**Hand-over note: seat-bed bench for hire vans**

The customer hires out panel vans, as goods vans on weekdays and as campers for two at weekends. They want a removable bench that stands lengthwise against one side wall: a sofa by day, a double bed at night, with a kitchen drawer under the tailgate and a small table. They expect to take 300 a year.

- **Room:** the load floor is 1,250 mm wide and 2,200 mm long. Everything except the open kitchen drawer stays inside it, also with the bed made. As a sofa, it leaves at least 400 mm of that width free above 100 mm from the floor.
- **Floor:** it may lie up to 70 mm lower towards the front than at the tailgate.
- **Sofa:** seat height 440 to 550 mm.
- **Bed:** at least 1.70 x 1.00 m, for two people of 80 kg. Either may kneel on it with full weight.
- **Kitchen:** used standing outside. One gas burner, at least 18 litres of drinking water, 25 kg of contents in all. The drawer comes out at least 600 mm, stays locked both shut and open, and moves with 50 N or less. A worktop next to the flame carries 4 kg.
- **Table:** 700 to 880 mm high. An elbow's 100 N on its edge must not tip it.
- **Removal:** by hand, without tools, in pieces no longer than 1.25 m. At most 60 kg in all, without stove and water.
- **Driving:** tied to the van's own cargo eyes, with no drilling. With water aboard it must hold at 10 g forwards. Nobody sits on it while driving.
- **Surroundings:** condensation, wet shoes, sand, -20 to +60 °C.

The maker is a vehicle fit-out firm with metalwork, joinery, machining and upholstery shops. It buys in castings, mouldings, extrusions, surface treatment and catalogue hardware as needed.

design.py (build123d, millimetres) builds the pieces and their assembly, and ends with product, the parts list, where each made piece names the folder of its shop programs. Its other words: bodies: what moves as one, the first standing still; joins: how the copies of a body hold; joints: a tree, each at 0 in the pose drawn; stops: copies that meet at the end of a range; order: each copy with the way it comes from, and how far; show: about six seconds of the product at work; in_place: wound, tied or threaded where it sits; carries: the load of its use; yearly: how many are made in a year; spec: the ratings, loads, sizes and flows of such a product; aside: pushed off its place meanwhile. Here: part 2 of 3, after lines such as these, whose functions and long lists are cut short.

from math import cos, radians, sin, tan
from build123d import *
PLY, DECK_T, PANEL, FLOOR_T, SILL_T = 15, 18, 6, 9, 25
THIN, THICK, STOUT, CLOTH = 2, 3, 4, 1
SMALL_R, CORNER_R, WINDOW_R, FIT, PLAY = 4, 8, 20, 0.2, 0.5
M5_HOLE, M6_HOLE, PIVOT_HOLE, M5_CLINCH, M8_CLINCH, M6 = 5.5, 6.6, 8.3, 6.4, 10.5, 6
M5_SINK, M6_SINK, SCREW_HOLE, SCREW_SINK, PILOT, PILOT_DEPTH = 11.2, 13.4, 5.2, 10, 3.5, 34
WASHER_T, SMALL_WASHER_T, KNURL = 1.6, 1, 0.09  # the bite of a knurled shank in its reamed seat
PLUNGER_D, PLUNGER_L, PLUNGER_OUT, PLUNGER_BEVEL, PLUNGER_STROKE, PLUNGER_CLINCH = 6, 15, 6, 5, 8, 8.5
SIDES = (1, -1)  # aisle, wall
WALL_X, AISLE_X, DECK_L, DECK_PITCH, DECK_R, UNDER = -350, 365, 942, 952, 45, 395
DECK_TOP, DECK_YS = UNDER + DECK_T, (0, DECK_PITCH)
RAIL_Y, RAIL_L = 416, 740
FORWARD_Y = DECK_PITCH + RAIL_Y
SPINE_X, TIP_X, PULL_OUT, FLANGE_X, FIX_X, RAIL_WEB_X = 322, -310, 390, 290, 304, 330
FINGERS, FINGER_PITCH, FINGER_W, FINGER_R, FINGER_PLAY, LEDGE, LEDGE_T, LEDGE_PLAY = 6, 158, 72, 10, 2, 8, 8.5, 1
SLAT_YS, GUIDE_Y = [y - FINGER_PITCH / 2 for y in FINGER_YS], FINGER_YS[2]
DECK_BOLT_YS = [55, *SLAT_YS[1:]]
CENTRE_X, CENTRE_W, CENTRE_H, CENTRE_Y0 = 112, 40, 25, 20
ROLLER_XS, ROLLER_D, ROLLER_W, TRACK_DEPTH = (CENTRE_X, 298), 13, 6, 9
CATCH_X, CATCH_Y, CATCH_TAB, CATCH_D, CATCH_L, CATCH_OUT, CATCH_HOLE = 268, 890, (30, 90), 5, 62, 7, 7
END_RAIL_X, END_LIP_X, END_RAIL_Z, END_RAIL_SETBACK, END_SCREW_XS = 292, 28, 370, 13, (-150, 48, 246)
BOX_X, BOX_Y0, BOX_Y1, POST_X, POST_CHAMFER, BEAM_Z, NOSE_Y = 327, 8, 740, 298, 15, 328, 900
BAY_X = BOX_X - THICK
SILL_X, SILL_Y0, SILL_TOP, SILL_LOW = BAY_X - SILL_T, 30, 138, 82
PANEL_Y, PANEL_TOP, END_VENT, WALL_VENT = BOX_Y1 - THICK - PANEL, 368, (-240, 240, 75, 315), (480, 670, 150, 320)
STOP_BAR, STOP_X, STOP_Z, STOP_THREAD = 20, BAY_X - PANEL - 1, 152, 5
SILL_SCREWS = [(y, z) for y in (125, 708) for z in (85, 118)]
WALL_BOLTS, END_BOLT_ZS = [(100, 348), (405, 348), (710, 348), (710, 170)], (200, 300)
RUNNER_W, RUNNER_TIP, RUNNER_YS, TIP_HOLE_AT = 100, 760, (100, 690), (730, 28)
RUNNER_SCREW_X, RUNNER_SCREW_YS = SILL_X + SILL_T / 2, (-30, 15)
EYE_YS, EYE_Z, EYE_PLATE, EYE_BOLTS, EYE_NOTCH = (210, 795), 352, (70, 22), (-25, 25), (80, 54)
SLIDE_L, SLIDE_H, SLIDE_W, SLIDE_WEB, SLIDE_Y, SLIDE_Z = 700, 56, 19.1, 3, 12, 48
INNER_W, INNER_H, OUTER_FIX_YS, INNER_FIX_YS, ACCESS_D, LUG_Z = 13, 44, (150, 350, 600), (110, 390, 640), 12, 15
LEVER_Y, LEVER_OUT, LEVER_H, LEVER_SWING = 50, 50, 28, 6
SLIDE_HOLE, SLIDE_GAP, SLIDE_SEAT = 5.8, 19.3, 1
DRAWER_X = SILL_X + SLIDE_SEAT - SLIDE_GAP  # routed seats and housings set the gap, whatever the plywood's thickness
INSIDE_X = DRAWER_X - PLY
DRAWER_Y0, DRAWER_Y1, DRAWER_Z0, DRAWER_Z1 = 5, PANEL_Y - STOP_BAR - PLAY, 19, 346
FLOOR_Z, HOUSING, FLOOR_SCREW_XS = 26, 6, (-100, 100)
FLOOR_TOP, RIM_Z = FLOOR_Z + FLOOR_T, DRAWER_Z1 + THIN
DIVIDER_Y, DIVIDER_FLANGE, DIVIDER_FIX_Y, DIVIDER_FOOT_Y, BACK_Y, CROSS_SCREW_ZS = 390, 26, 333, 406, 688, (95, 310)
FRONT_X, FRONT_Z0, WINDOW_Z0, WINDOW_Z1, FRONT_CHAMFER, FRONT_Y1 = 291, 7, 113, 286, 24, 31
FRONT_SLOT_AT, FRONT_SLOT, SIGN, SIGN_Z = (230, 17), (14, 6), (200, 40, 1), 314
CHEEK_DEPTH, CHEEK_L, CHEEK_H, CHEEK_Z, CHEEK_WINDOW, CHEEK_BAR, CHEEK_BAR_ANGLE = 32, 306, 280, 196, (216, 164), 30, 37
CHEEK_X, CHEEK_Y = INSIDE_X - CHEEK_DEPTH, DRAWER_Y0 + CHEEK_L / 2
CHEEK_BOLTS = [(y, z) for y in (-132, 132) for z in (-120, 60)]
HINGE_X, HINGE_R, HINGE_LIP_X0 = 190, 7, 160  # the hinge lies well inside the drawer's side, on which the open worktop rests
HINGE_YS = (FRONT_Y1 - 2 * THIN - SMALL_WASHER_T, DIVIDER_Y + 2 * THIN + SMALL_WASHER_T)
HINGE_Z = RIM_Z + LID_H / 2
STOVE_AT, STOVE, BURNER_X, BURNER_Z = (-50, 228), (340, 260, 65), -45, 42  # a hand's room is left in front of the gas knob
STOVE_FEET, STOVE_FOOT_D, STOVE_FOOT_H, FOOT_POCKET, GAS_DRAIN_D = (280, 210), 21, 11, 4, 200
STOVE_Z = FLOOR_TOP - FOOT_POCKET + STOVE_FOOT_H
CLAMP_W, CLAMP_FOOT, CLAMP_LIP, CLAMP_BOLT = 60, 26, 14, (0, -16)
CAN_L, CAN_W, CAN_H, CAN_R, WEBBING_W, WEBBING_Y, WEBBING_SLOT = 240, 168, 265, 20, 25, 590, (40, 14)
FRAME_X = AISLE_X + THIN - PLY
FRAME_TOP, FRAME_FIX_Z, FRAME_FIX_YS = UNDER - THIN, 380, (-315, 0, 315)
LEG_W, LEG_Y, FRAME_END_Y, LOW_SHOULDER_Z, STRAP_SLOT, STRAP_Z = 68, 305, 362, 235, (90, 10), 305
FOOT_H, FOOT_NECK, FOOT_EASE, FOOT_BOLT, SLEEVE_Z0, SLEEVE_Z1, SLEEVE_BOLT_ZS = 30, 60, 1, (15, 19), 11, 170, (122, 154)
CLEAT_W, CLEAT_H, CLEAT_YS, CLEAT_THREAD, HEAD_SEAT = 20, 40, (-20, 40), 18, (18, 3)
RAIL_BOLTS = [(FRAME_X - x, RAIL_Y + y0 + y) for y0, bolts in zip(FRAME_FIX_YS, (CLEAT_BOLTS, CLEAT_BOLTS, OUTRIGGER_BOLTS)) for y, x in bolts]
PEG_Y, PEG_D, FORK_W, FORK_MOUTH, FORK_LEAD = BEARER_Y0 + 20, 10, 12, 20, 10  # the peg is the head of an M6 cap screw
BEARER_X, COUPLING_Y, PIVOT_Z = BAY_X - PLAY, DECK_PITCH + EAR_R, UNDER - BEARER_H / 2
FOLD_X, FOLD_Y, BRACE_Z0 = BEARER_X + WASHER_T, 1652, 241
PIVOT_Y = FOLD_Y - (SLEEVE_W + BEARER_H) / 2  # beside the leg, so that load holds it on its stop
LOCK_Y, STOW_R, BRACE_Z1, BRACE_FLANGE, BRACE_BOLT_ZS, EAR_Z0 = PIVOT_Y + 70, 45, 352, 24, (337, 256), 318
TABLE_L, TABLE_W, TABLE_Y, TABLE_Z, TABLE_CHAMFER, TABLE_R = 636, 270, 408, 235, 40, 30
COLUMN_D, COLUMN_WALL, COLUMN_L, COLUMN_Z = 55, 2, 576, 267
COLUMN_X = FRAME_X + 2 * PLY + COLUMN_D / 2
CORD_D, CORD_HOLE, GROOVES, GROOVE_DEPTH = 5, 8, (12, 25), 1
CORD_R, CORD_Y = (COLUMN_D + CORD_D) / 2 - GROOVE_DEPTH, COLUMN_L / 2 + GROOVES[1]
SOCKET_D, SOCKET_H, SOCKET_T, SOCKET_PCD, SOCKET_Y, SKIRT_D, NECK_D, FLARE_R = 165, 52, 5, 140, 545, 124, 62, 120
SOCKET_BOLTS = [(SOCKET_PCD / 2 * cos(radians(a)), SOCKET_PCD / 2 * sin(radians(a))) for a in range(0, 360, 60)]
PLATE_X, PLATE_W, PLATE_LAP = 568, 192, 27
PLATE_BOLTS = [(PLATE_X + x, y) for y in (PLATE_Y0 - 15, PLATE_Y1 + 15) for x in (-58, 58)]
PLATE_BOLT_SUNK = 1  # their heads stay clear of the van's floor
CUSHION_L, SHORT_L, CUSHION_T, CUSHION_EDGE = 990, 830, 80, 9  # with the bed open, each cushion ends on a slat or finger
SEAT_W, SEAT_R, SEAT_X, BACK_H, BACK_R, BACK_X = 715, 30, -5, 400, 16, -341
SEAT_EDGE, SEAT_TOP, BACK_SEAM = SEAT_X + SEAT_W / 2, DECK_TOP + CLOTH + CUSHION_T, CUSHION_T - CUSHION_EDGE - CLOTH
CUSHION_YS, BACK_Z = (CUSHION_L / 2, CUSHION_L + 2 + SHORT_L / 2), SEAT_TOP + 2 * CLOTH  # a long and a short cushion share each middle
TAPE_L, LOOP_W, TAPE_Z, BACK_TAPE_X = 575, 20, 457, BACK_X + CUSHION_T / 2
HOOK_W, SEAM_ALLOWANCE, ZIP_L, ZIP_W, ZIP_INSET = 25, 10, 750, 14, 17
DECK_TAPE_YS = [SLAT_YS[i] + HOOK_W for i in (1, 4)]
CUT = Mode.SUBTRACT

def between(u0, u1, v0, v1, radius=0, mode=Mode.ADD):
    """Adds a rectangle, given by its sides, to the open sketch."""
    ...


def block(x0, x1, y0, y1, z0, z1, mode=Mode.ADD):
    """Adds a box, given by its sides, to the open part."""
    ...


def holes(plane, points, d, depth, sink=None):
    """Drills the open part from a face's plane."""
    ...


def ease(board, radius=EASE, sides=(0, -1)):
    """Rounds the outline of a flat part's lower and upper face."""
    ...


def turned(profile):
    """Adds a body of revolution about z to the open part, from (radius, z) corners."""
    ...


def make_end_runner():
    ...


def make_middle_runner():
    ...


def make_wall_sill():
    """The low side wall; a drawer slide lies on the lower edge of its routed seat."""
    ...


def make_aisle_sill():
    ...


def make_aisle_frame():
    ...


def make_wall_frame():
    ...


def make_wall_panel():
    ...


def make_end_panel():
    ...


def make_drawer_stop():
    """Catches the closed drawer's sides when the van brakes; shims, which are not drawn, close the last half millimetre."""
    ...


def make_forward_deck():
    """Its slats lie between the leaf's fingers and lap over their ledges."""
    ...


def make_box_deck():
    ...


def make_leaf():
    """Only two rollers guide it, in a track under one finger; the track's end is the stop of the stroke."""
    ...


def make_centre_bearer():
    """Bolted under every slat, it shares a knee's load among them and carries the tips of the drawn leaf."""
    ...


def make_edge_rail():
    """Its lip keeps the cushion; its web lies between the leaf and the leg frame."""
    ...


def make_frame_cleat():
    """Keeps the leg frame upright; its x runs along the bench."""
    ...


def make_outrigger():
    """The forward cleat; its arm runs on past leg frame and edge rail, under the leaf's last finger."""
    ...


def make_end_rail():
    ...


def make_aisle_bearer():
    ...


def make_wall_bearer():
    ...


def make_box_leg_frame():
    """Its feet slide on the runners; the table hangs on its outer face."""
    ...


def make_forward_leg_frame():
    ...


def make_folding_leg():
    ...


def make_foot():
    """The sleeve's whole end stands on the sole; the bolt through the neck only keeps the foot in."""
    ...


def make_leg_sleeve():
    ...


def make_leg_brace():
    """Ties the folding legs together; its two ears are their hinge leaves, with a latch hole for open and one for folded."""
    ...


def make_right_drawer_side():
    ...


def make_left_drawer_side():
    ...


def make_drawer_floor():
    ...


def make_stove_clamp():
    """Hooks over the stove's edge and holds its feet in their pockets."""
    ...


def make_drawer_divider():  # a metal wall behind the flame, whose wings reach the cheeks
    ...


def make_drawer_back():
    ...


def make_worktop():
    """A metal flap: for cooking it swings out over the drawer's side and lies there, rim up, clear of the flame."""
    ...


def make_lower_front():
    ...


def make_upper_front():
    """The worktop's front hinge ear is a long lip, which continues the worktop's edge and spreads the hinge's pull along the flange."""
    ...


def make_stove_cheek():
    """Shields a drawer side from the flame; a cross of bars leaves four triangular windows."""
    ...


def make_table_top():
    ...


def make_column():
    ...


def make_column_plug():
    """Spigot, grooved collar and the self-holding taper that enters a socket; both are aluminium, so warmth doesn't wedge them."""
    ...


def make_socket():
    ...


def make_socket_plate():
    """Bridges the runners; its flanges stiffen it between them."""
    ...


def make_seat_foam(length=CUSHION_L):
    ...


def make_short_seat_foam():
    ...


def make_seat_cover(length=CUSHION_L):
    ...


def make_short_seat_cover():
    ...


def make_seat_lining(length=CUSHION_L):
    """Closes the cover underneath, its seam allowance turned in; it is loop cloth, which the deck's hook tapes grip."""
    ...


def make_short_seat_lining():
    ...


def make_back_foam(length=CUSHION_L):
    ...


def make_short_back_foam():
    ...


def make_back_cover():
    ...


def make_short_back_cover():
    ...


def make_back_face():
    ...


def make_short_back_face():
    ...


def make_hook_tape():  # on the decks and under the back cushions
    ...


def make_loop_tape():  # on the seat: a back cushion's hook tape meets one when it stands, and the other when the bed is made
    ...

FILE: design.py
# ---------------------------------------------------------------- bought

def make_lashing_sign():  # its print is not drawn
    with BuildPart() as sign:
        Box(*SIGN, align=(Align.CENTER, Align.CENTER, Align.MIN))
    return sign.part

def make_zip():
    with BuildPart() as fastener:
        block(-ZIP_L / 2, ZIP_L / 2, -ZIP_W / 2, ZIP_W / 2, 0, CLOTH)
        block(-ZIP_L / 2, ZIP_L / 2, -2.5, 2.5, CLOTH, 2 * CLOTH)
    return fastener.part


def slide_bar(x0, x1, height, mode=Mode.ADD, length=SLIDE_L):
    """Slide members lie along y from their front end; x = 0 is the drawer's side."""
    block(x0, x1, 0, length, -height / 2, height / 2, mode)


def slide_stop(x0, x1, z, travel=0):
    """Adds a stop lug to the open slide member or, with a travel, cuts the slot that it runs in."""
    half, mode = (4, CUT) if travel else (3, Mode.ADD)
    block(x0, x1, SLIDE_L - 20 - travel, SLIDE_L - 10, z - half, z + half, mode)


def make_slide_outer():
    web = SLIDE_W - SLIDE_WEB
    with BuildPart() as member:
        slide_bar(4, SLIDE_W, SLIDE_H)
        slide_bar(4, web, SLIDE_H - 4, CUT)
        slide_stop(web, SLIDE_W, LUG_Z, SLIDE_L / 2)
        holes(Plane((web, 0, 0), (0, 1, 0), (-1, 0, 0)), [(y, 0) for y in OUTER_FIX_YS], SLIDE_HOLE, SLIDE_WEB, SCREW_SINK)
    return member.part


def make_slide_middle():
    with BuildPart() as member:
        slide_bar(2, SLIDE_W - SLIDE_WEB - FIT, SLIDE_H - 4 - FIT)
        slide_bar(2, INNER_W + FIT, INNER_H + FIT, CUT)
        slide_stop(INNER_W + FIT, SLIDE_W - FIT, LUG_Z)
        slide_stop(INNER_W, SLIDE_W, -LUG_Z, SLIDE_L / 2)
        holes(Plane.YZ, [(y, 0) for y in OUTER_FIX_YS] + [(y - SLIDE_L / 2, 0) for y in INNER_FIX_YS[1:]], ACCESS_D, SLIDE_W)
    return member.part


def make_slide_inner():
    with BuildPart() as member:
        slide_bar(0, INNER_W, INNER_H)
        slide_bar(2, INNER_W, INNER_H - 4, CUT, LEVER_Y + 20)
        slide_stop(INNER_W, INNER_W + 2.5, -LUG_Z)
        with Locations(Plane.YZ.offset(INNER_W / 2)), Locations((LEVER_Y, 0)):
            Cylinder(3, INNER_W)
        holes(Plane.YZ, [(y, 0) for y in OUTER_FIX_YS], ACCESS_D, SLIDE_W)
        holes(Plane.YZ.offset(INNER_W), [(y, 0) for y in INNER_FIX_YS], ACCESS_D, INNER_W - SLIDE_WEB)
        holes(Plane.YZ.offset(SLIDE_WEB), [(y, 0) for y in INNER_FIX_YS], SLIDE_HOLE, SLIDE_WEB, M5_SINK)
    return member.part


def make_slide_lever():
    with BuildPart() as lever:
        block(0, INNER_W, -LEVER_OUT, -SLIDE_Y - 2, -LEVER_H / 2, LEVER_H / 2)
        fillet(lever.edges().filter_by(Axis.X).group_by(Axis.Y)[0], CORNER_R)
        block(2.1, 7, -LEVER_OUT / 2, LEVER_Y + 10, -8, 8)
        holes(Plane.YZ, [(LEVER_Y, 0)], 6.1, SLIDE_W)
    return lever.part


def make_plunger_body():
    return make_clinch_nut(PLUNGER_D + 0.1, PLUNGER_CLINCH + KNURL, 11, PLUNGER_L)


def make_plunger_pin():
    """Its nose is bevelled toward +x, so that a leg's ear pushes it back in passing, like a door's latch."""
    r, tip, top = PLUNGER_D / 2, -THICK - PLUNGER_OUT, PLUNGER_L + 5
    with BuildPart() as pin:
        turned([(0, tip), (r, tip), (r, PLUNGER_L), (r + 1, PLUNGER_L), (r + 1, top), (0, top)])
        with BuildSketch(Plane.XZ):
            Polygon((PLAY - r, tip), (r + PLAY, tip), (r + PLAY, tip + PLUNGER_BEVEL + PLAY), align=None)
        extrude(amount=PLUNGER_D, both=True, mode=CUT)
        with Locations(Plane.XZ), Locations((0, top + 9)):
            Torus(11.5, 1)
    return pin.part


def make_catch_body():
    bore = CATCH_D / 2 + 0.05
    with BuildPart() as body:
        turned([(bore, -2), (4, -2), (4, 5.5), (6, 5.5), (6, CATCH_L), (bore, CATCH_L)])
        with Locations((0, 0, CATCH_L - 8)):
            add(make_nut(12, 13, 8))
    return body.part


def make_catch_pin():
    r, tip = CATCH_D / 2, -THICK - CATCH_OUT
    with BuildPart() as pin:
        turned([(0, tip), (r - 1, tip), (r, tip + 1), (r, CATCH_L), (6, CATCH_L), (6, CATCH_L + 14), (12.5, CATCH_L + 17), (12.5, CATCH_L + 22), (0, CATCH_L + 22)])
    return pin.part


def make_roller_stud():
    top = ROLLER_W + 1.2
    with BuildPart() as stud:
        turned([(0, -13), (2.5, -13), (2.5, 0), (4.5, 0), (4.5, 1), (3, 1), (3, top), (4.5, top), (4.5, 8), (0, 8)])
    return stud.part


def make_guide_roller():
    return Pos(0, 0, 1.1) * make_ring(6.1, ROLLER_D, ROLLER_W)


def make_lashing_eye():
    with BuildPart() as eye:
        with Locations(Plane.XZ), Locations((0, 8)):
            Torus(11, 3)
        split(bisect_by=Plane.XY.offset(THICK / 2))
        with BuildSketch():
            SlotOverall(*EYE_PLATE)
        extrude(amount=THICK)
        holes(Plane.XY, [(x, 0) for x in EYE_BOLTS], M6_HOLE, THICK)
    return eye.part


def make_stove():
    length, width, height = STOVE
    with BuildPart() as stove:
        with BuildSketch():
            RectangleRounded(length, width, 12)
        extrude(amount=height)
        ease(stove, 5, [-1])
        holes(Plane.XY.offset(height), [(BURNER_X, 0)], 190, height - BURNER_Z)
        with Locations((74, 0, height)):
            Box(3, width, 8, mode=CUT)  # seam of the cartridge lid
        with Locations((BURNER_X, 0, BURNER_Z + 15)), PolarLocations(75, 4, 45):
            Box(50, 3, 30)  # pan supports
        with Locations(Plane.XZ.offset(width / 2)), Locations((120, 40)):
            Cylinder(20, 32)  # gas knob
    return stove.part


def make_stove_foot():
    with BuildPart() as foot:
        Cylinder(STOVE_FOOT_D / 2, STOVE_FOOT_H, align=(Align.CENTER, Align.CENTER, Align.MAX))
    return foot.part


def make_burner():
    with BuildPart() as burner:
        turned([(0, 0), (30, 0), (37, 10), (37, 16), (30, 20), (22, 20), (20, 23), (0, 23)])
        with Locations((0, 0, 20)), PolarLocations(31, 16):
            Box(10, 2, 8, mode=CUT)
    return burner.part


def make_canister():
    with BuildPart() as can:
        block(-CAN_L / 2, CAN_L / 2, -CAN_W / 2, CAN_W / 2, 0, CAN_H)
        fillet(can.edges(), CAN_R)
        with Locations((75, 0, CAN_H)):
            Cylinder(24, 50)
        with BuildSketch(Plane.XZ):
            between(-95, 35, CAN_H - 25, CAN_H + 40, 15)
            between(-80, 20, CAN_H, CAN_H + 27, 8, CUT)
        extrude(amount=12, both=True)
    return can.part


def make_strap():  # through both canisters' handles and the drawer's floor
    top = FLOOR_TOP + CAN_H
    with BuildPart() as strap:
        for skin, mode in ((CLOTH, Mode.ADD), (0, CUT)):
            with BuildSketch(Plane.XZ) as loop:
                between(-CAN_W - skin, CAN_W + skin, FLOOR_Z - skin, top + skin)
                fillet(loop.vertices().group_by(Axis.Y)[-1], CAN_R + skin)
            extrude(amount=WEBBING_W / 2, both=True, mode=mode)
        block(-20, 20, -15, 15, top, top + 12)  # cam buckle
    return strap.part

def make_cord():
    """A closed loop round the plug and through the leg frame."""
    back = FRAME_X - CORD_D / 2 - COLUMN_X
    with BuildPart() as cord:
        with BuildLine() as path:
            FilletPolyline((0, CORD_R), (back, CORD_R), (back, -CORD_R), (0, -CORD_R), radius=CORD_HOLE / 2)
            ThreePointArc((0, -CORD_R), (CORD_R, 0), (0, CORD_R))
        with BuildSketch(Plane.YZ), Locations((CORD_R, 0)):
            Circle(CORD_D / 2)
        sweep(path=path.wire())
    return cord.part


def make_knob(d, length, across, height, neck):
    hub, rim = d / 2 + 4, across / 2
    with BuildPart() as knob:
        turned([(0, -length), (d / 2, -length), (d / 2, 0), (hub, 0), (hub, neck), (rim, neck), (rim, height - 2), (rim - 2, height), (0, height)])
        with PolarLocations(1.2 * rim, 6):
            Cylinder(rim / 3, 2 * height, mode=CUT)
    return knob.part


def make_round_head(d, length, head_d, head_h, dome=0.8):
    with BuildPart() as screw:
        turned([(0, -length), (d / 2, -length), (d / 2, 0), (head_d / 2, 0), (head_d / 2, head_h), (0, head_h)])
        fillet(screw.edges().sort_by(Axis.Z)[-1], dome * head_h)
    return screw.part


def make_countersunk(d, length, head_d):
    with BuildPart() as screw:
        turned([(0, -length), (d / 2, -length), (d / 2, (d - head_d) / 2), (head_d / 2, 0), (0, 0)])
    return screw.part


def make_nut(d, flats, height):
    with BuildPart() as nut:
        with BuildSketch():
            RegularPolygon(flats / 2, 6, major_radius=False)
        extrude(amount=height)
        Hole(d / 2, height)
    return nut.part


def make_clinch_nut(d, shank_d, body_d, height):
    with BuildPart() as nut:
        turned([(d / 2, -0.9), (shank_d / 2, -0.9), (shank_d / 2, 0), (body_d / 2, 0), (body_d / 2, height), (d / 2, height)])
    return nut.part


def make_ring(bore, d, height):
    with BuildPart() as ring:
        turned([(bore / 2, 0), (d / 2, 0), (d / 2, height), (bore / 2, height)])
    return ring.part

# ---------------------------------------------------------------- assembly

UP, DOWN, AISLE, WALL, AHEAD, TAIL = (0, 0, 1), (0, 0, -1), (1, 0, 0), (-1, 0, 0), (0, 1, 0), (0, -1, 0)
HALVES = ("bench", "forward half")
LOCKS = [(1, LOCK_Y), (-1, LOCK_Y), (1, PIVOT_Y - STOW_R)]  # side and place: two latch the legs open, the third folded
ROLLERS = [(on, x, y + GUIDE_Y) for on, y in zip(HALVES, DECK_YS) for x in ROLLER_XS]


def at(x, y, z, way):
    return Plane((x, y, z), z_dir=way).location


def sideways(s, x, y=0, z=0, out=1):
    """On the aisle (s = 1) or wall side: the piece's x runs along the bench, its y up, its z outward or (out = -1) inward."""
    return Plane((s * x, y, z), (0, s * out, 0), (s * out, 0, 0)).location


if __name__ == "__main__":
    leaf, centre_bearer, edge_rail, cheek, clamp = make_leaf(), make_centre_bearer(), make_edge_rail(), make_stove_cheek(), make_stove_clamp()
    leg, foot, sleeve, plug, socket, cord = make_folding_leg(), make_foot(), make_leg_sleeve(), make_column_plug(), make_socket(), make_cord()
    hook_tape, loop_tape = make_hook_tape(), make_loop_tape()
    fastener, canister, eye = make_zip(), make_canister(), make_lashing_eye()
    cleat, plunger_body, plunger_pin, stove_foot = make_frame_cleat(), make_plunger_body(), make_plunger_pin(), make_stove_foot()
    outrigger, catch_body, catch_pin, stud, roller = make_outrigger(), make_catch_body(), make_catch_pin(), make_roller_stud(), make_guide_roller()
    outer, middle, inner, lever = make_slide_outer(), make_slide_middle(), make_slide_inner(), make_slide_lever()
    sunk_m5x12, sunk_m5x20, sunk_m5x25, sunk_m5x30 = (make_countersunk(5, length, M5_SINK) for length in (12, 20, 25, 30))
    sunk_m6x55, connector_m6x30 = make_countersunk(6, 55, M6_SINK), make_round_head(6, 30, 17, 2.5, 0.4)
    wood_5x25, wood_5x40 = (make_countersunk(5, length, SCREW_SINK) for length in (25, 40))
    button_m5x12, button_m5x25 = (make_round_head(5, length, 9.5, 2.75) for length in (12, 25))
    button_m6x16, button_m6x30 = (make_round_head(6, length, 10.5, 3.3) for length in (16, 30))
    pan_16, pan_25 = (make_round_head(4.8, length, 9.1, 4) for length in (16, 25))
    cap_m6x12, button_m8x20 = make_round_head(6, 12, PEG_D, 6, 0.1), make_round_head(8, 20, 14, 4.4)
    nut_m5, nut_m6, nut_m8 = make_nut(5, 8, 6.2), make_nut(6, 10, 7), make_nut(8, 13, 9.2)
    clinch_m5, clinch_m8 = make_clinch_nut(5, M5_CLINCH, 8.7, 2), make_clinch_nut(8, M8_CLINCH + KNURL, 12.7, 5.5)
    washer_m5, washer_m8, large_washer = make_ring(5.3, 10, SMALL_WASHER_T), make_ring(8.4, 16, WASHER_T), make_ring(6.4, 18, WASHER_T)
    spacer, frame_knob = make_ring(6.4, 12, CHEEK_DEPTH - THIN), make_knob(6, 30, 22, 12, 3)

    slides = [Pos(s * DRAWER_X, SLIDE_Y, SLIDE_Z) * Rot(0, 90 - 90 * s, 0) for s in SIDES]
    legs = [sideways(1, FRAME_X + PLY, FORWARD_Y + y) for y in (-LEG_Y, LEG_Y)] + [sideways(s, FOLD_X, FOLD_Y) for s in SIDES]
    leg_bolts = [p * Pos(0, z) for p in legs for z in SLEEVE_BOLT_ZS]
    brace_bolts = [p * Pos(0, z) for p in legs[2:] for z in BRACE_BOLT_ZS]
    centre_bolts = [Pos(CENTRE_X, y0 + y) for y0 in DECK_YS for y in SLAT_YS]
    deck_bolts = [Pos(s * FIX_X, y0 + y) for y0 in DECK_YS for s in SIDES for y in DECK_BOLT_YS]
    frame_bolts = [sideways(1, FRAME_X + PLY, y0 + RAIL_Y + y, FRAME_FIX_Z) for y0 in DECK_YS for y in FRAME_FIX_YS]
    plungers = [Plane((s * (BEARER_X - THICK), y, PIVOT_Z), DOWN, (-s, 0, 0)).location for s, y in LOCKS]
    catches = [at(CATCH_X, y + CATCH_Y, UNDER - THICK, DOWN) for y in DECK_YS]
    eyes = [(s, x, y, out) for s in SIDES for x, y, out in zip((BOX_X, BAY_X), EYE_YS, SIDES)]
    hinges = [at(HINGE_X, y, HINGE_Z, way) for y, way in zip(HINGE_YS, (TAIL, AHEAD))]
    clamps = [Pos(*STOVE_AT, FLOOR_TOP) * Rot(0, 0, angle) * Pos(0, -STOVE[1] / 2) for angle in (0, 180)]
    slide_nuts = [sideways(s, INSIDE_X, SLIDE_Y + y, SLIDE_Z, -1) for s in SIDES for y in INNER_FIX_YS]
    cheek_bolts = [(s, CHEEK_Y + y, CHEEK_Z + z) for s in SIDES for y, z in CHEEK_BOLTS]
    floor_socket, table_socket = Pos(PLATE_X, SOCKET_Y, PLY + STOUT), sideways(1, FRAME_X + PLY, TABLE_Y, TABLE_Z, -1)
    column, stove = Pos(COLUMN_X, TABLE_Y, COLUMN_Z) * Rot(90, 0, 0), Pos(*STOVE_AT, STOVE_Z)
    seats = [Pos(SEAT_X, y, DECK_TOP + CLOTH) * Rot(0, 0, 90) for y in CUSHION_YS]
    backs = [sideways(1, BACK_X, y, BACK_Z + BACK_H / 2) for y in CUSHION_YS]

    assembly = Compound(children=[
        Pos() * make_end_runner(),  # End runner-1
        Pos() * make_middle_runner(),  # Middle runner-1
        sideways(1, BAY_X) * make_aisle_sill(),  # Aisle sill-1
        sideways(-1, BAY_X, out=-1) * make_wall_sill(),  # Wall sill-1
        Pos() * make_aisle_frame(),  # Aisle frame-1
        Pos() * make_wall_frame(),  # Wall frame-1
        sideways(-1, BAY_X, out=-1) * make_wall_panel(),  # Wall panel-1
        Plane.XZ.offset(THICK - BOX_Y1).location * make_end_panel(),  # End panel-1
        Pos() * make_drawer_stop(),  # Drawer stop-1
        Pos(0, 0, UNDER) * make_box_deck(),  # Box deck-1
        Pos(0, DECK_PITCH, UNDER) * make_forward_deck(),  # Forward deck-1
        Pos() * make_end_rail(),  # End rail-1
        Pos() * make_aisle_bearer(),  # Aisle bearer-1
        Pos() * make_wall_bearer(),  # Wall bearer-1
        *[Pos(CENTRE_X, y, UNDER) * centre_bearer for y in DECK_YS],  # Centre bearer
        *[Pos(0, y, UNDER) * leaf for y in DECK_YS],  # Leaf
        *[Pos(0, y) * edge_rail for y in DECK_YS],  # Edge rail
        *[Pos(FRAME_X, y0 + RAIL_Y + y, FRAME_TOP) * Rot(0, 0, 90) * cleat for y0 in DECK_YS for y in FRAME_FIX_YS[:2]],  # Frame cleat
        *[Pos(FRAME_X, y0 + RAIL_Y + FRAME_FIX_YS[2], FRAME_TOP) * Rot(0, 0, 90) * outrigger for y0 in DECK_YS],  # Outrigger
        sideways(1, FRAME_X) * make_box_leg_frame(),  # Box leg frame-1
        sideways(1, FRAME_X, FORWARD_Y) * make_forward_leg_frame(),  # Forward leg frame-1
        *[p * Pos(0, 0, -PLY) * leg for p in legs[2:]],  # Folding leg
        *[p * Pos(0, 0, -PLY) * foot for p in legs],  # Foot
        *[p * sleeve for p in legs],  # Leg sleeve
        Pos() * make_leg_brace(),  # Leg brace-1
        sideways(1, INSIDE_X) * make_right_drawer_side(),  # Right drawer side-1
        sideways(-1, INSIDE_X, out=-1) * make_left_drawer_side(),  # Left drawer side-1
        Pos(0, 0, FLOOR_Z) * make_drawer_floor(),  # Drawer floor-1
        Pos() * make_drawer_divider(),  # Drawer divider-1
        Plane.XZ.offset(-BACK_Y - PLY / 2).location * make_drawer_back(),  # Drawer back-1
        Pos() * make_worktop(),  # Worktop-1
        *[p * clamp for p in clamps],  # Stove clamp
        Pos() * make_lower_front(),  # Lower front-1
        Pos() * make_upper_front(),  # Upper front-1
        *[Pos(s * CHEEK_X, CHEEK_Y, CHEEK_Z) * Rot(0, 0, 90 - 90 * s) * cheek for s in SIDES],  # Stove cheek
        sideways(1, FRAME_X + PLY, TABLE_Y, TABLE_Z) * make_table_top(),  # Table top-1
        column * make_column(),  # Column-1
        *[column * Rot(0, a, 0) * Pos(0, 0, COLUMN_L / 2) * plug for a in (0, 180)],  # Column plug
        *[p * socket for p in (floor_socket, table_socket)],  # Socket
        Pos(PLATE_X, 0) * make_socket_plate(),  # Socket plate-1
        seats[0] * make_seat_foam(),  # Seat foam-1
        seats[1] * make_short_seat_foam(),  # Short seat foam-1
        seats[0] * make_seat_cover(),  # Seat cover-1
        seats[1] * make_short_seat_cover(),  # Short seat cover-1
        seats[0] * make_seat_lining(),  # Seat lining-1
        seats[1] * make_short_seat_lining(),  # Short seat lining-1
        *[p * loop_tape for y in CUSHION_YS for p in (sideways(1, SEAT_EDGE, y, TAPE_Z), Pos(BACK_TAPE_X, y, SEAT_TOP) * Rot(0, 0, 90))],  # Loop tape
        backs[1] * make_back_foam(),  # Back foam-1
        backs[0] * make_short_back_foam(),  # Short back foam-1
        backs[1] * make_back_cover(),  # Back cover-1
        backs[0] * make_short_back_cover(),  # Short back cover-1
        backs[1] * make_back_face(),  # Back face-1
        backs[0] * make_short_back_face(),  # Short back face-1
        *[Pos(BACK_TAPE_X, y, SEAT_TOP + CLOTH) * Rot(0, 0, 90) * hook_tape for y in CUSHION_YS],  # Hook tape
        *[Pos(0, y0 + y, DECK_TOP) * hook_tape for y0 in DECK_YS for y in DECK_TAPE_YS],  # Hook tape
        *[sideways(-1, SEAT_W - SEAT_EDGE, y, DECK_TOP + ZIP_INSET) * fastener for y in CUSHION_YS],  # Zip
        *[Plane((BACK_X + CUSHION_T - ZIP_INSET, y, BACK_Z), AHEAD, DOWN).location * fastener for y in CUSHION_YS],  # Zip
        Plane.XZ.offset(THIN - DRAWER_Y0).location * Pos(0, SIGN_Z) * make_lashing_sign(),  # Lashing sign-1
        *[p * Pos(SLIDE_GAP - SLIDE_W, 0) * outer for p in slides],  # Slide outer
        *[p * middle for p in slides],  # Slide middle
        *[p * inner for p in slides],  # Slide inner
        *[p * lever for p in slides],  # Slide lever
        *[p * plunger_body for p in plungers],  # Plunger body
        *[p * plunger_pin for p in plungers],  # Plunger pin
        *[p * catch_body for p in catches],  # Catch body
        *[p * catch_pin for p in catches],  # Catch pin
        *[p * clinch_m8 for p in catches],  # Catch nut
        *[Pos(x, y, UNDER) * stud for _, x, y in ROLLERS],  # Roller stud
        *[Pos(x, y, UNDER) * roller for _, x, y in ROLLERS],  # Guide roller
        *[at(x, y, UNDER - THICK, DOWN) * nut_m5 for _, x, y in ROLLERS],  # Roller nut
        *[sideways(s, x, y, EYE_Z, out) * eye for s, x, y, out in eyes],  # Lashing eye
        *[sideways(s, x + THICK, y + dy, EYE_Z) * button_m6x16 for s, x, y, _ in eyes for dy in EYE_BOLTS],  # Eye bolt
        *[sideways(s, x - THICK, y + dy, EYE_Z, -1) * nut_m6 for s, x, y, _ in eyes for dy in EYE_BOLTS],  # Eye nut
        stove * make_stove(),  # Stove-1
        stove * Pos(BURNER_X, 0, BURNER_Z) * make_burner(),  # Burner-1
        *[stove * p * stove_foot for p in GridLocations(*STOVE_FEET, 2, 2)],  # Stove foot
        *[Pos(s * CAN_W / 2, BACK_Y - (PLY + CAN_L) / 2, FLOOR_TOP) * Rot(0, 0, -90) * canister for s in SIDES],  # Canister
        Pos(0, WEBBING_Y) * make_strap(),  # Strap-1
        *[Pos(COLUMN_X, TABLE_Y - s * CORD_Y, COLUMN_Z) * Rot(90, 0, 0) * cord for s in SIDES],  # Cord
        *[p * Pos(0, 0, WASHER_T) * button_m6x30 for p in frame_bolts[:3]],  # Frame screw
        *[p * Pos(0, 0, WASHER_T) * frame_knob for p in frame_bolts[3:]],  # Frame knob
        *[p * large_washer for p in frame_bolts],  # Frame washer
        sideways(1, BOX_X, COUPLING_Y, PIVOT_Z) * make_knob(8, 16, 32, 20, 5),  # Coupling knob-1
        sideways(-1, BEARER_X - THICK, COUPLING_Y, PIVOT_Z, -1) * make_knob(8, 16, 25, 55, 40),  # Inner knob-1
        *[at(x, COUPLING_Y, PIVOT_Z, WALL) * clinch_m8 for x in (BEARER_X - THICK, -BOX_X)],  # Coupling nut
        *[sideways(s, BAY_X, PEG_Y, PIVOT_Z, -1) * cap_m6x12 for s in SIDES],  # Peg bolt
        *[sideways(s, BOX_X, PEG_Y, PIVOT_Z) * nut_m6 for s in SIDES],  # Peg nut
        *[sideways(s, FOLD_X + STOUT, PIVOT_Y, PIVOT_Z) * button_m8x20 for s in SIDES],  # Pivot bolt
        *[sideways(s, BEARER_X, PIVOT_Y, PIVOT_Z) * washer_m8 for s in SIDES],  # Pivot washer
        *[sideways(s, BEARER_X - THICK, PIVOT_Y, PIVOT_Z, -1) * nut_m8 for s in SIDES],  # Pivot nut
        *[p * Pos(0, 0, THIN) * button_m6x30 for p in leg_bolts],  # Leg bolt
        *[p * Pos(0, 0, STOUT) * button_m6x30 for p in brace_bolts],  # Leg bolt
        *[p * Rot(180, 0, 0) * Pos(0, 0, PLY) * large_washer for p in leg_bolts + brace_bolts],  # Leg washer
        *[p * Rot(180, 0, 0) * Pos(0, 0, PLY + WASHER_T) * nut_m6 for p in leg_bolts + brace_bolts],  # Leg nut
        *[p * Pos(*FOOT_BOLT, THIN) * button_m5x25 for p in legs],  # Foot bolt
        *[p * at(*FOOT_BOLT, -PLY, DOWN) * washer_m5 for p in legs],  # Foot washer
        *[p * at(*FOOT_BOLT, -PLY - SMALL_WASHER_T, DOWN) * nut_m5 for p in legs],  # Foot nut
        *[p * Pos(0, 0, DECK_TOP) * sunk_m5x25 for p in deck_bolts],  # Deck bolt

        *[p * at(0, 0, UNDER - THICK, DOWN) * clinch_m5 for p in deck_bolts],  # Deck nut
        *[Pos(x, y0 + y, DECK_TOP - HEAD_SEAT[1]) * connector_m6x30 for y0 in DECK_YS for x, y in RAIL_BOLTS],  # Rail bolt
        *[p * Pos(0, 0, DECK_TOP) * sunk_m5x30 for p in centre_bolts],  # Centre bolt
        *[p * at(0, 0, UNDER - THICK, DOWN) * nut_m5 for p in centre_bolts],  # Centre nut
        *[at(s * FIX_X, PANEL_Y, z, TAIL) * sunk_m5x12 for s in SIDES for z in END_BOLT_ZS],  # Panel bolt
        *[at(PANEL - BAY_X, y, z, AISLE) * sunk_m5x12 for y, z in WALL_BOLTS],  # Panel bolt
        *[at(s * FIX_X, BOX_Y1, z, AHEAD) * clinch_m5 for s in SIDES for z in END_BOLT_ZS],  # Panel nut
        *[at(-BOX_X, y, z, WALL) * clinch_m5 for y, z in WALL_BOLTS],  # Panel nut
        *[at(s * FIX_X, BOX_Y1, STOP_Z, AHEAD) * button_m5x25 for s in SIDES],  # Stop bolt
        *[at(s * RUNNER_SCREW_X, y0 + y, 0, DOWN) * wood_5x40 for y0 in RUNNER_YS for s in SIDES for y in RUNNER_SCREW_YS],  # Runner screw
        *[sideways(s, BOX_X, y, z) * pan_25 for s in SIDES for y, z in SILL_SCREWS],  # Sill screw
        *[at(x, -THIN, UNDER + DECK_T / 2, TAIL) * pan_25 for x in END_SCREW_XS],  # End rail screw

        *[sideways(s, SILL_X + SLIDE_SEAT - SLIDE_WEB, SLIDE_Y + y, SLIDE_Z, -1) * wood_5x25 for s in SIDES for y in OUTER_FIX_YS],  # Slide screw
        *[p * at(0, 0, -PLY - SLIDE_WEB, DOWN) * sunk_m5x30 for p in slide_nuts],  # Slide bolt
        *[p * washer_m5 for p in slide_nuts],  # Slide washer
        *[p * Pos(0, 0, SMALL_WASHER_T) * nut_m5 for p in slide_nuts],  # Slide nut
        *[sideways(s, DRAWER_X, BACK_Y, z) * wood_5x40 for s in SIDES for z in CROSS_SCREW_ZS],  # Drawer screw
        *[at(x, BACK_Y, FLOOR_Z, DOWN) * wood_5x40 for x in FLOOR_SCREW_XS],  # Drawer screw
        *[sideways(s, DRAWER_X, DIVIDER_FIX_Y, z) * sunk_m5x25 for s in SIDES for z in CROSS_SCREW_ZS],  # Divider bolt
        *[sideways(s, INSIDE_X - THIN, DIVIDER_FIX_Y, z, -1) * nut_m5 for s in SIDES for z in CROSS_SCREW_ZS],  # Divider nut
        *[at(x, DIVIDER_FOOT_Y, FLOOR_Z, DOWN) * sunk_m5x20 for x in FLOOR_SCREW_XS],  # Floor bolt
        *[Pos(x, DIVIDER_FOOT_Y, FLOOR_TOP + THIN) * nut_m5 for x in FLOOR_SCREW_XS],  # Floor nut
        *[p * at(*CLAMP_BOLT, -FLOOR_T, DOWN) * sunk_m5x20 for p in clamps],  # Clamp bolt
        *[p * Pos(*CLAMP_BOLT, THIN) * nut_m5 for p in clamps],  # Clamp nut
        *[p * button_m5x12 for p in hinges],  # Lid bolt
        *[p * at(0, 0, -THIN, DOWN) * washer_m5 for p in hinges],  # Lid washer
        *[p * at(0, 0, -2 * THIN - SMALL_WASHER_T, DOWN) * nut_m5 for p in hinges],  # Lid nut
        *[sideways(s, DRAWER_X, y, z) * sunk_m6x55 for s, y, z in cheek_bolts],  # Cheek bolt
        *[sideways(s, CHEEK_X + THIN, y, z) * spacer for s, y, z in cheek_bolts],  # Cheek spacer
        *[sideways(s, CHEEK_X, y, z, -1) * nut_m6 for s, y, z in cheek_bolts],  # Cheek nut
        *[at(x, y, PLATE_BOLT_SUNK, DOWN) * sunk_m5x20 for x, y in PLATE_BOLTS],  # Plate bolt
        *[Pos(x, y, PLY + STOUT) * clinch_m5 for x, y in PLATE_BOLTS],  # Plate nut
        *[floor_socket * Pos(x, y, SOCKET_T) * button_m5x12 for x, y in SOCKET_BOLTS],  # Socket bolt
        *[floor_socket * at(x, y, -STOUT, DOWN) * clinch_m5 for x, y in SOCKET_BOLTS],  # Socket nut
        *[table_socket * Pos(x, y, SOCKET_T) * pan_16 for x, y in SOCKET_BOLTS],  # Table screw
    ])


def made(material, finish, *names):
    return {name: {"folder": name.lower().replace(" ", "_"), "material": material, "finish": finish} for name in names}


def bought(what, *names, finish="zinc steel", **more):
    return {name: {"bought": what, "finish": finish, **more} for name in names}


def lot(name, count, index=0):
    """The index-th run of count copies of a piece."""
    return [f"{name}-{index * count + i + 1}" for i in range(count)]


def put(copies, way=None, travel=60):
    return {"put": [copies] if isinstance(copies, str) else copies, **({"from": way, "travel": travel} if way else {})}


def group(name, steps, way, travel=60):
    return [{"group": name, "steps": steps}, put("@" + name, way, travel)]


def thread(male, d, pitch, z0, z1):
    return [{"male": male, "d": d, "pitch": pitch, "from": [0, 0, z0], "to": [0, 0, z1]}]


def joint(name, kind, on, place, axis, travel, **more):
    """A joint that moves the body of its own name from 0 through its travel."""
    span = {"slide": [0, travel[0]], "turn": [0, travel[1]]} if kind == "turn-slide" else [0, travel]
    return {"name": name, "type": kind, "on": on, "moves": name, "at": place, "axis": axis, "range": span, **more}


def slide(i):
    return [f"Slide {member}-{i + 1}" for member in ("outer", "middle", "inner", "lever")]


def plunger(n, kind="Plunger"):
    return [f"{kind} body-{n}", f"{kind} pin-{n}"]


def fixings(name, count, i=0, kinds=("bolt", "washer", "nut")):
    return [copy for kind in kinds for copy in lot(f"{name} {kind}", count, i)]


def cleats(i):
    return [*lot("Frame cleat", 2, i), f"Outrigger-{i + 1}"]


def pull_out(i):
    return [f"Leaf-{i + 1}", f"Edge rail-{i + 1}", *cleats(i), *lot("Rail bolt", len(RAIL_BOLTS), i), *lot("Frame washer", 3, i)]


def bolt_steps(name, count, i, out, behind=("washer", "nut")):
    return [put(lot(f"{name} bolt", count, i), out), *[put(lot(f"{name} {kind}", count, i), [-v for v in out], 15) for kind in behind]]


def drawer_bolt_steps(name, count, i, out):
    """The nuts are lowered into the drawer beside their bolts."""
    return [put(lot(f"{name} bolt", count, i), out), {"put": lot(f"{name} nut", count, i), "path": [[-20 * v for v in out], [0, 18, 0], [0, 0, 320]]}]


def extension_steps(i, out):
    return [put(f"Leg sleeve-{i + 1}", out), put(f"Foot-{i + 1}", DOWN), *bolt_steps("Foot", 1, i, out), *bolt_steps("Leg", 2, i, out)]


def roller_steps(n):
    return [put([f"Roller stud-{n}", f"Guide roller-{n}"], UP), put(f"Roller nut-{n}", DOWN)]


def catch_steps(n):
    return [put(f"Catch nut-{n}", DOWN, 10), put(plunger(n, "Catch"), DOWN), *roller_steps(2 * n)]


def frame_steps(i, out, inward):
    return [put(lot("Deck nut", 6, i), DOWN, 10), put(lot("Panel nut", 2, i), AHEAD, 10), *bolt_steps("Peg", 1, i, inward, ["nut"]),
            put(f"Lashing eye-{2 * i + 1}", out), put(f"Lashing eye-{2 * i + 2}", inward), *bolt_steps("Eye", 4, i, out, ["nut"])]


def leaf_steps(i):
    return [put(lot("Hook tape", 2, i + 1), UP), put(f"Leaf-{i + 1}", DOWN),
            *group(f"roller bar {i + 1}", [put(f"Centre bearer-{i + 1}"), *roller_steps(2 * i + 1)], DOWN), *bolt_steps("Centre", FINGERS, i, UP, ["nut"]),
            put(f"Edge rail-{i + 1}", DOWN), put(cleats(i), DOWN), put(lot("Rail bolt", len(RAIL_BOLTS), i), UP)]


ALLOY, SLIDE = "aluminium 5052-H32", "locking ball slide for vehicles 700 x 56 x 19.1, full extension, 120 kg a pair, lock-in and lock-out for 1 kN"
CATCH, ROLLER = "long indexing plunger M8 with knob 25, hardened pin 5, stroke 8", "track roller 13 x 6, ball bearing on a stud M5x13"
COOKER, STOVE_PARTS = "portable cartridge gas stove 2.2 kW, 340 x 260", ["Stove-1", "Burner-1", *lot("Stove foot", 4)]
OUTWARD, BEARERS, DECKS = (AISLE, WALL), ("Aisle bearer-1", "Wall bearer-1"), ("Box deck-1", "Forward deck-1")
LEGS = [*[("forward pull-out", FRAME_X + PLY, FORWARD_Y - s * LEG_Y, AISLE) for s in SIDES], *[("folding legs", way[0] * FOLD_X, FOLD_Y, way) for way in OUTWARD]]
LEG_COPIES = 2 * ["Forward leg frame-1"] + lot("Folding leg", 2)
SEATS, BACKS = ("Seat", "Short seat"), ("Short back", "Back")  # from the tailgate forward
PULL_OUTS, NO_WASHER, BED_SHIFT = ("box pull-out", "forward pull-out"), ("bolt", "nut"), SEAT_EDGE - CLOTH - BACK_X
DRAWN_OFF, RAISED, BOLT_OUT, NUT_OFF, BACK_OFF = 250, 25, 31, 32, BED_SHIFT + BACK_H + 50
LEVERS_DOWN, DRAWER_OUT = dict.fromkeys(("lever 1", "lever 2"), LEVER_SWING), dict.fromkeys(("middle 1", "middle 2", "drawer"), SLIDE_L / 2)
UNCOUPLED = dict.fromkeys(("coupling 1", "coupling 2"), 18 * 360)
CATCHES_OUT, LOCKS_OUT = dict.fromkeys(("catch 1", "catch 2"), PLUNGER_STROKE), dict.fromkeys(("lock 1", "lock 2", "lock 3"), PLUNGER_STROKE)
CARRIED, BED_OPEN = {"forward half.slide": DRAWN_OFF, "forward half.turn": RAISED}, dict.fromkeys(PULL_OUTS, PULL_OUT)
DRAWER = ["Right drawer side-1", "Left drawer side-1", "Drawer floor-1", "Drawer divider-1", "Drawer back-1", "Lower front-1", "Upper front-1", "Lashing sign-1",
          *lot("Stove cheek", 2), *lot("Slide inner", 2), *fixings("Slide", 6), *lot("Drawer screw", 6), *fixings("Cheek", 8, 0, ("bolt", "spacer", "nut")),
          *fixings("Divider", 4, 0, NO_WASHER), *fixings("Floor", 2, 0, NO_WASHER), *STOVE_PARTS, *lot("Stove clamp", 2), *fixings("Clamp", 2, 0, NO_WASHER)]
BASE = ["End runner-1", "Middle runner-1", "Aisle sill-1", "Wall sill-1", *lot("Runner screw", 8), *lot("Slide outer", 2), *lot("Slide screw", 6)]
SLIDES_OUT = {**dict.fromkeys(BASE, [0, SLIDE_L, 0]), **dict.fromkeys(lot("Slide middle", 2), [0, SLIDE_L / 2, 0])}
DRAWER_ASIDE = {**dict.fromkeys(DRAWER + lot("Slide lever", 2), [0, -SLIDE_L, 0]), **dict.fromkeys(lot("Slide middle", 2), [0, -SLIDE_L / 2, 0])}

product = {
    "name": "Camper seat-bed module with kitchen drawer",
    "yearly": 300,
    "pieces": {
        **made("plywood", "plywood", "Box deck", "Forward deck", "Leaf", "Right drawer side", "Left drawer side", "Foot"),
        # The other boards are routed from film-faced plywood; their edges stay bare and are oiled, but are drawn in the film's colour
        **made("plywood", "black plastic", "End runner", "Middle runner", "Wall panel", "End panel", "Drawer floor", "Drawer back"),
        **made("plywood", "#b2b2b2 plastic", "Box leg frame", "Forward leg frame", "Folding leg"),
        **made("plywood", "#77756f plastic", "Aisle sill", "Wall sill"),
        **made("plywood", "#38383a plastic", "Table top"),
        **made(ALLOY, "black paint", "Aisle frame", "Wall frame", "End rail", "Aisle bearer", "Wall bearer", "Leg sleeve", "Leg brace", "Socket plate",
               "Centre bearer", "Drawer divider", "Stove clamp"),
        **made(ALLOY, "#69696b paint", "Edge rail"),
        **made(ALLOY, "#e4e8ea paint", "Lower front", "Upper front", "Stove cheek", "Worktop"),
        **made("aluminium 6063-T6", "aluminium", "Column"),
        **made("aluminium 6061-T6", "aluminium", "Frame cleat", "Outrigger", "Drawer stop"),
        **made("aluminium A356", "aluminium", "Socket"),
        **made("aluminium 6061-T6", "black anodised", "Column plug"),
        **made("foam", "foam", "Seat foam", "Short seat foam"),  # cut from slab of 35 kg/m3
        **bought("foam block 988 x 398 x 78, 35 kg/m3, cut to size", "Back foam", material="foam", finish="foam", grams=1070),
        **bought("foam block 828 x 398 x 78, 35 kg/m3, cut to size", "Short back foam", material="foam", finish="foam", grams=900),
        **made("fabric", "#8d888b fabric", "Seat cover", "Short seat cover", "Seat lining", "Short seat lining"),  # a cover's flat panels are drawn sewn up, as one skin
        **made("fabric", "#58827c fabric", "Back cover", "Short back cover", "Back face", "Short back face"),
        **made("fabric", "black fabric", "Hook tape", "Loop tape"),  # cut from bought hook-and-loop tape
        **bought("self-adhesive sign 200 x 40, printed: Strap the bench to the van before opening the drawer, and until it is shut", "Lashing sign",
                 material="aluminium", finish="#e8b800 paint", grams=22),
        **bought(SLIDE, "Slide outer", "Slide middle", material="steel", finish="zinc steel", grams=750),
        **bought(SLIDE, "Slide inner", material="steel", finish="zinc steel", grams=560),
        **bought(SLIDE, "Slide lever", material="steel", finish="zinc steel", grams=40),
        **bought("self-clinching spring plunger, hardened and guided latch pin 6, stroke 8, pull ring, rest position", "Plunger body", "Plunger pin", material="steel", grams=8),
        **bought(CATCH, "Catch body", material="steel", grams=48, threads=thread(True, 8, 1.25, 5.5, -2)),
        **bought(CATCH, "Catch pin", material="steel", finish="black plastic", grams=18),
        **bought(ROLLER, "Roller stud", material="steel", grams=6, threads=thread(True, 5, 0.8, 0, -13)),
        **bought(ROLLER, "Guide roller", material="steel", grams=4),
        **bought("lashing eye plate 70 x 22 for two M6, 500 daN", "Lashing eye", material="steel", finish="blackened steel", grams=45),
        **bought("coil zip 750, closed end", "Zip", material="fabric", finish="black fabric", grams=11),
        **bought(COOKER, "Stove", material="steel", finish="black paint", grams=1380),
        **bought(COOKER, "Burner", material="steel", finish="stainless steel", grams=100),
        **bought(COOKER, "Stove foot", material="silicone", finish="black rubber", grams=5),
        **bought("drinking water canister 10 l with screw cap", "Canister", material="HDPE", finish="white plastic", grams=420),
        **bought("lashing strap 25 x 1500 with cam buckle", "Strap", material="fabric", finish="black fabric", grams=80),
        **bought("elastic cord 5 mm, knotted to a loop 190 round", "Cord", material="rubber", finish="#505050 plastic", grams=6),  # drawn stretched by 40%
        **bought("star knob 22 with stud M6x30", "Frame knob", material="steel", finish="black plastic", grams=10,  # nylon heads on steel studs
                 threads=thread(True, 6, 1, 0, -30)),
        **bought("star knob 32 with stud M8x16", "Coupling knob", material="steel", finish="black plastic", grams=22, threads=thread(True, 8, 1.25, 0, -16)),
        **bought("star knob 25 with hub 40 long and stud M8x16", "Inner knob", material="steel", finish="black plastic", grams=35, threads=thread(True, 8, 1.25, 0, -16)),
        **bought("connector bolt M6x30, flat head 17 with hexagon socket", "Rail bolt", material="steel", grams=10, threads=thread(True, 6, 1, 0, -30)),
        **bought("self-clinching nut M8 for a 10.5 hole", "Coupling nut", "Catch nut", material="steel", grams=4, threads=thread(False, 8, 1.25, 5.5, -0.9)),
        **bought("large washer ISO 7093 M6", "Leg washer", "Frame washer", material="steel", finish="zinc steel", grams=3),
        **bought("spacer sleeve 6.4 x 12 x 30", "Cheek spacer", material="aluminium", finish="aluminium", grams=6),
        # Machine screws without a nylon-insert nut are set with medium thread-locker, which is not listed as a join
        **bought("ISO10642 M5x12", "Panel bolt"),
        **bought("ISO10642 M5x20", "Clamp bolt", "Floor bolt", "Plate bolt"),
        **bought("ISO10642 M5x25", "Deck bolt", "Divider bolt"),
        **bought("ISO10642 M5x30", "Slide bolt", "Centre bolt"),
        **bought("ISO10642 M6x55", "Cheek bolt"),
        **bought("ISO7380 M5x12", "Socket bolt", "Lid bolt"),
        **bought("ISO7380 M5x25", "Foot bolt", "Stop bolt"),
        **bought("ISO7380 M6x16", "Eye bolt"),
        **bought("ISO7380 M6x30", "Leg bolt", "Frame screw"),
        **bought("ISO7380 M8x20", "Pivot bolt"),
        **bought("ISO4762 M6x12", "Peg bolt"),
        **bought("WOOD 5x25", "Slide screw"),
        **bought("WOOD 5x40", "Runner screw", "Drawer screw"),
        **bought("TAPPING 4.8x16", "Table screw"),
        **bought("TAPPING 4.8x25", "Sill screw", "End rail screw", finish="blackened steel"),
        **bought("CLINCH M5", "Deck nut", "Panel nut", "Plate nut", "Socket nut"),
        **bought("ISO7040 M5", "Foot nut", "Centre nut", "Roller nut", "Slide nut", "Divider nut", "Floor nut", "Clamp nut", "Lid nut"),
        **bought("ISO7040 M6", "Leg nut", "Cheek nut", "Peg nut", "Eye nut"),
        **bought("ISO7040 M8", "Pivot nut"),
        **bought("ISO7089 M5", "Foot washer", "Slide washer"),
        **bought("NYLON M5", "Lid washer", finish="white plastic"),
        **bought("NYLON M8", "Pivot washer", finish="white plastic"),
    },
    "bodies": {
        "bench": ["Box deck-1"],
        **{f"middle {n}": [f"Slide middle-{n}"] for n in (1, 2)},
        **{f"lever {n}": [f"Slide lever-{n}"] for n in (1, 2)},
        "drawer": [*DRAWER, *lot("Canister", 2), "Strap-1", *fixings("Lid", 2)],
        "worktop": ["Worktop-1"],
        # The cords slip off the column, which then stands in the floor socket with the top pressed on to it
        "box pull-out": [*pull_out(0), "Box leg frame-1", *lot("Frame screw", 3), *lot("Cord", 2),
                         "Column-1", *lot("Column plug", 2), "Table top-1", "Socket-2", *lot("Table screw", 6)],
        "forward half": ["Forward deck-1", *BEARERS, *fixings("Deck", 12, 1, NO_WASHER), "Centre bearer-2", *fixings("Centre", FINGERS, 1, NO_WASHER),
                         *fixings("Roller", 2, 1, ("stud", "nut")), "Catch body-2", "Catch nut-2", "Coupling nut-1", *fixings("Pivot", 2), *lot("Plunger body", 3),
                         "Short seat foam-1", "Short seat cover-1", "Short seat lining-1", "Zip-2", *lot("Loop tape", 2, 1), *lot("Hook tape", 2, 2)],
        "coupling 1": ["Coupling knob-1"],
        "coupling 2": ["Inner knob-1"],
        # The leg frame comes off by its three knobs for carrying
        "forward pull-out": [*pull_out(1), "Forward leg frame-1", *lot("Frame knob", 3)],
        "folding legs": ["Leg brace-1", *lot("Folding leg", 2), *fixings("Leg", 4, 2)],
        **{f"extension {i + 1}": [f"Leg sleeve-{i + 1}", f"Foot-{i + 1}", *fixings("Foot", 1, i)] for i in range(4)},
        **{f"leg bolt {n}": [f"Leg bolt-{n}"] for n in range(1, 9)},
        **{f"leg nut {n}": [f"Leg nut-{n}", f"Leg washer-{n}"] for n in range(1, 9)},
        **{f"lock {n}": [f"Plunger pin-{n}"] for n in (1, 2, 3)},
        **{f"catch {n}": [f"Catch pin-{n}"] for n in (1, 2)},
        **{f"roller {n}": [f"Guide roller-{n}"] for n in range(1, 5)},
        **{f"back {n}": [f"{back} foam-1", f"{back} cover-1", f"{back} face-1", f"Hook tape-{n}", f"Zip-{n + 2}"] for n, back in enumerate(BACKS, 1)},
    },
    "joins": [
        *[[nut, sheet, "press"] for sheet, nuts in {  # self-clinching: the sheet flows into an undercut in each shank
            "Aisle frame-1": [*lot("Deck nut", 6), *lot("Panel nut", 2), "Catch nut-1"],
            "Wall frame-1": [*lot("Deck nut", 6, 1), *lot("Panel nut", 8)[2:], "Coupling nut-2"],
            "Aisle bearer-1": [*lot("Deck nut", 6, 2), "Coupling nut-1", "Catch nut-2", "Plunger body-1", "Plunger body-3"],
            "Wall bearer-1": [*lot("Deck nut", 6, 3), "Plunger body-2"],
            "Socket plate-1": [*lot("Plate nut", 4), *lot("Socket nut", 6)]}.items() for nut in nuts],
        *[[cheek, bar, "weld"] for cheek in lot("Stove cheek", 2) for bar in ("Lower front-1", "Upper front-1")],  # spot welds, not seams
        *[[plug, "Column-1", "glue"] for plug in lot("Column plug", 2)],  # epoxy fills the play of the tube's raw bore
        *[[f"Cord-{n}", other, "tie"] for n in (1, 2) for other in ("Box leg frame-1", f"Column plug-{n}")],  # only stretched over the plug
        *[["Strap-1", held, "tie"] for held in ("Drawer floor-1", *lot("Canister", 2))],  # drawn tight by its buckle
        *[[kit, "Drawer floor-1", "rests"] for kit in (*lot("Stove foot", 4), *lot("Canister", 2))],
        *[[strip, deck, "glue"] for n, deck in enumerate(DECKS, 1) for strip in lot("Hook tape", 2, n)],  # self-adhesive
        *[[f"{seat} lining-1", strip, "rests"] for n, seat in enumerate(SEATS, 1) for strip in lot("Hook tape", 2, n)],
        *[[sewn, f"{seat} cover-1", "sew"] for n, seat in enumerate(SEATS, 1) for sewn in (f"{seat} lining-1", f"Zip-{n}", *lot("Loop tape", 2, n - 1))],
        *[[sewn, f"{back} cover-1", "sew"] for n, back in enumerate(BACKS, 1) for sewn in (f"{back} face-1", f"Zip-{n + 2}", f"Hook tape-{n}")],
        ["Lashing sign-1", "Upper front-1", "glue"],  # self-adhesive
    ],
    "joints": [
        *[joint(f"middle {n}", "slide", "bench", [s * DRAWER_X, SLIDE_Y, SLIDE_Z], TAIL, SLIDE_L / 2,  # the drawer rides on both middle members
                after={**LEVERS_DOWN, "drawer": (n - 1) * SLIDE_L / 2}, holds_by=[f"Slide middle-{n}", f"Slide outer-{n}"]) for n, s in zip((1, 2), SIDES)],
        joint("drawer", "slide", "middle 1", [DRAWER_X, SLIDE_Y, SLIDE_Z], TAIL, SLIDE_L / 2, after=LEVERS_DOWN, holds_by=["Slide inner-1", "Slide middle-1"]),
        *[joint(f"lever {n}", "hinge", "drawer", [s * DRAWER_X, SLIDE_Y + LEVER_Y, SLIDE_Z], AISLE, LEVER_SWING,
                holds_by=[f"Slide lever-{n}", f"Slide inner-{n}"]) for n, s in zip((1, 2), SIDES)],  # the slide's own spring returns it

        joint("worktop", "hinge", "drawer", [HINGE_X, FRONT_Y1, HINGE_Z], AHEAD, 180, after=DRAWER_OUT, holds_by="hand"),
        # A plunger's own spring holds its pin in; only the legs' plungers can be parked, by a quarter turn of the ring
        *[joint(f"lock {n}", "slide", "forward half", [s * BEARER_X, y, PIVOT_Z], [-s, 0, 0], PLUNGER_STROKE, holds_by=plunger(n)) for n, (s, y) in enumerate(LOCKS, 1)],
        *[joint(f"catch {n}", "slide", on, [CATCH_X, y + CATCH_Y, UNDER], DOWN, PLUNGER_STROKE, holds_by=plunger(n, "Catch")) for n, on, y in zip((1, 2), HALVES, DECK_YS)],
        *[{"name": f"roller {n}", "type": "hinge", "on": on, "moves": f"roller {n}", "at": [x, y, UNDER], "axis": UP} for n, (on, x, y) in enumerate(ROLLERS, 1)],
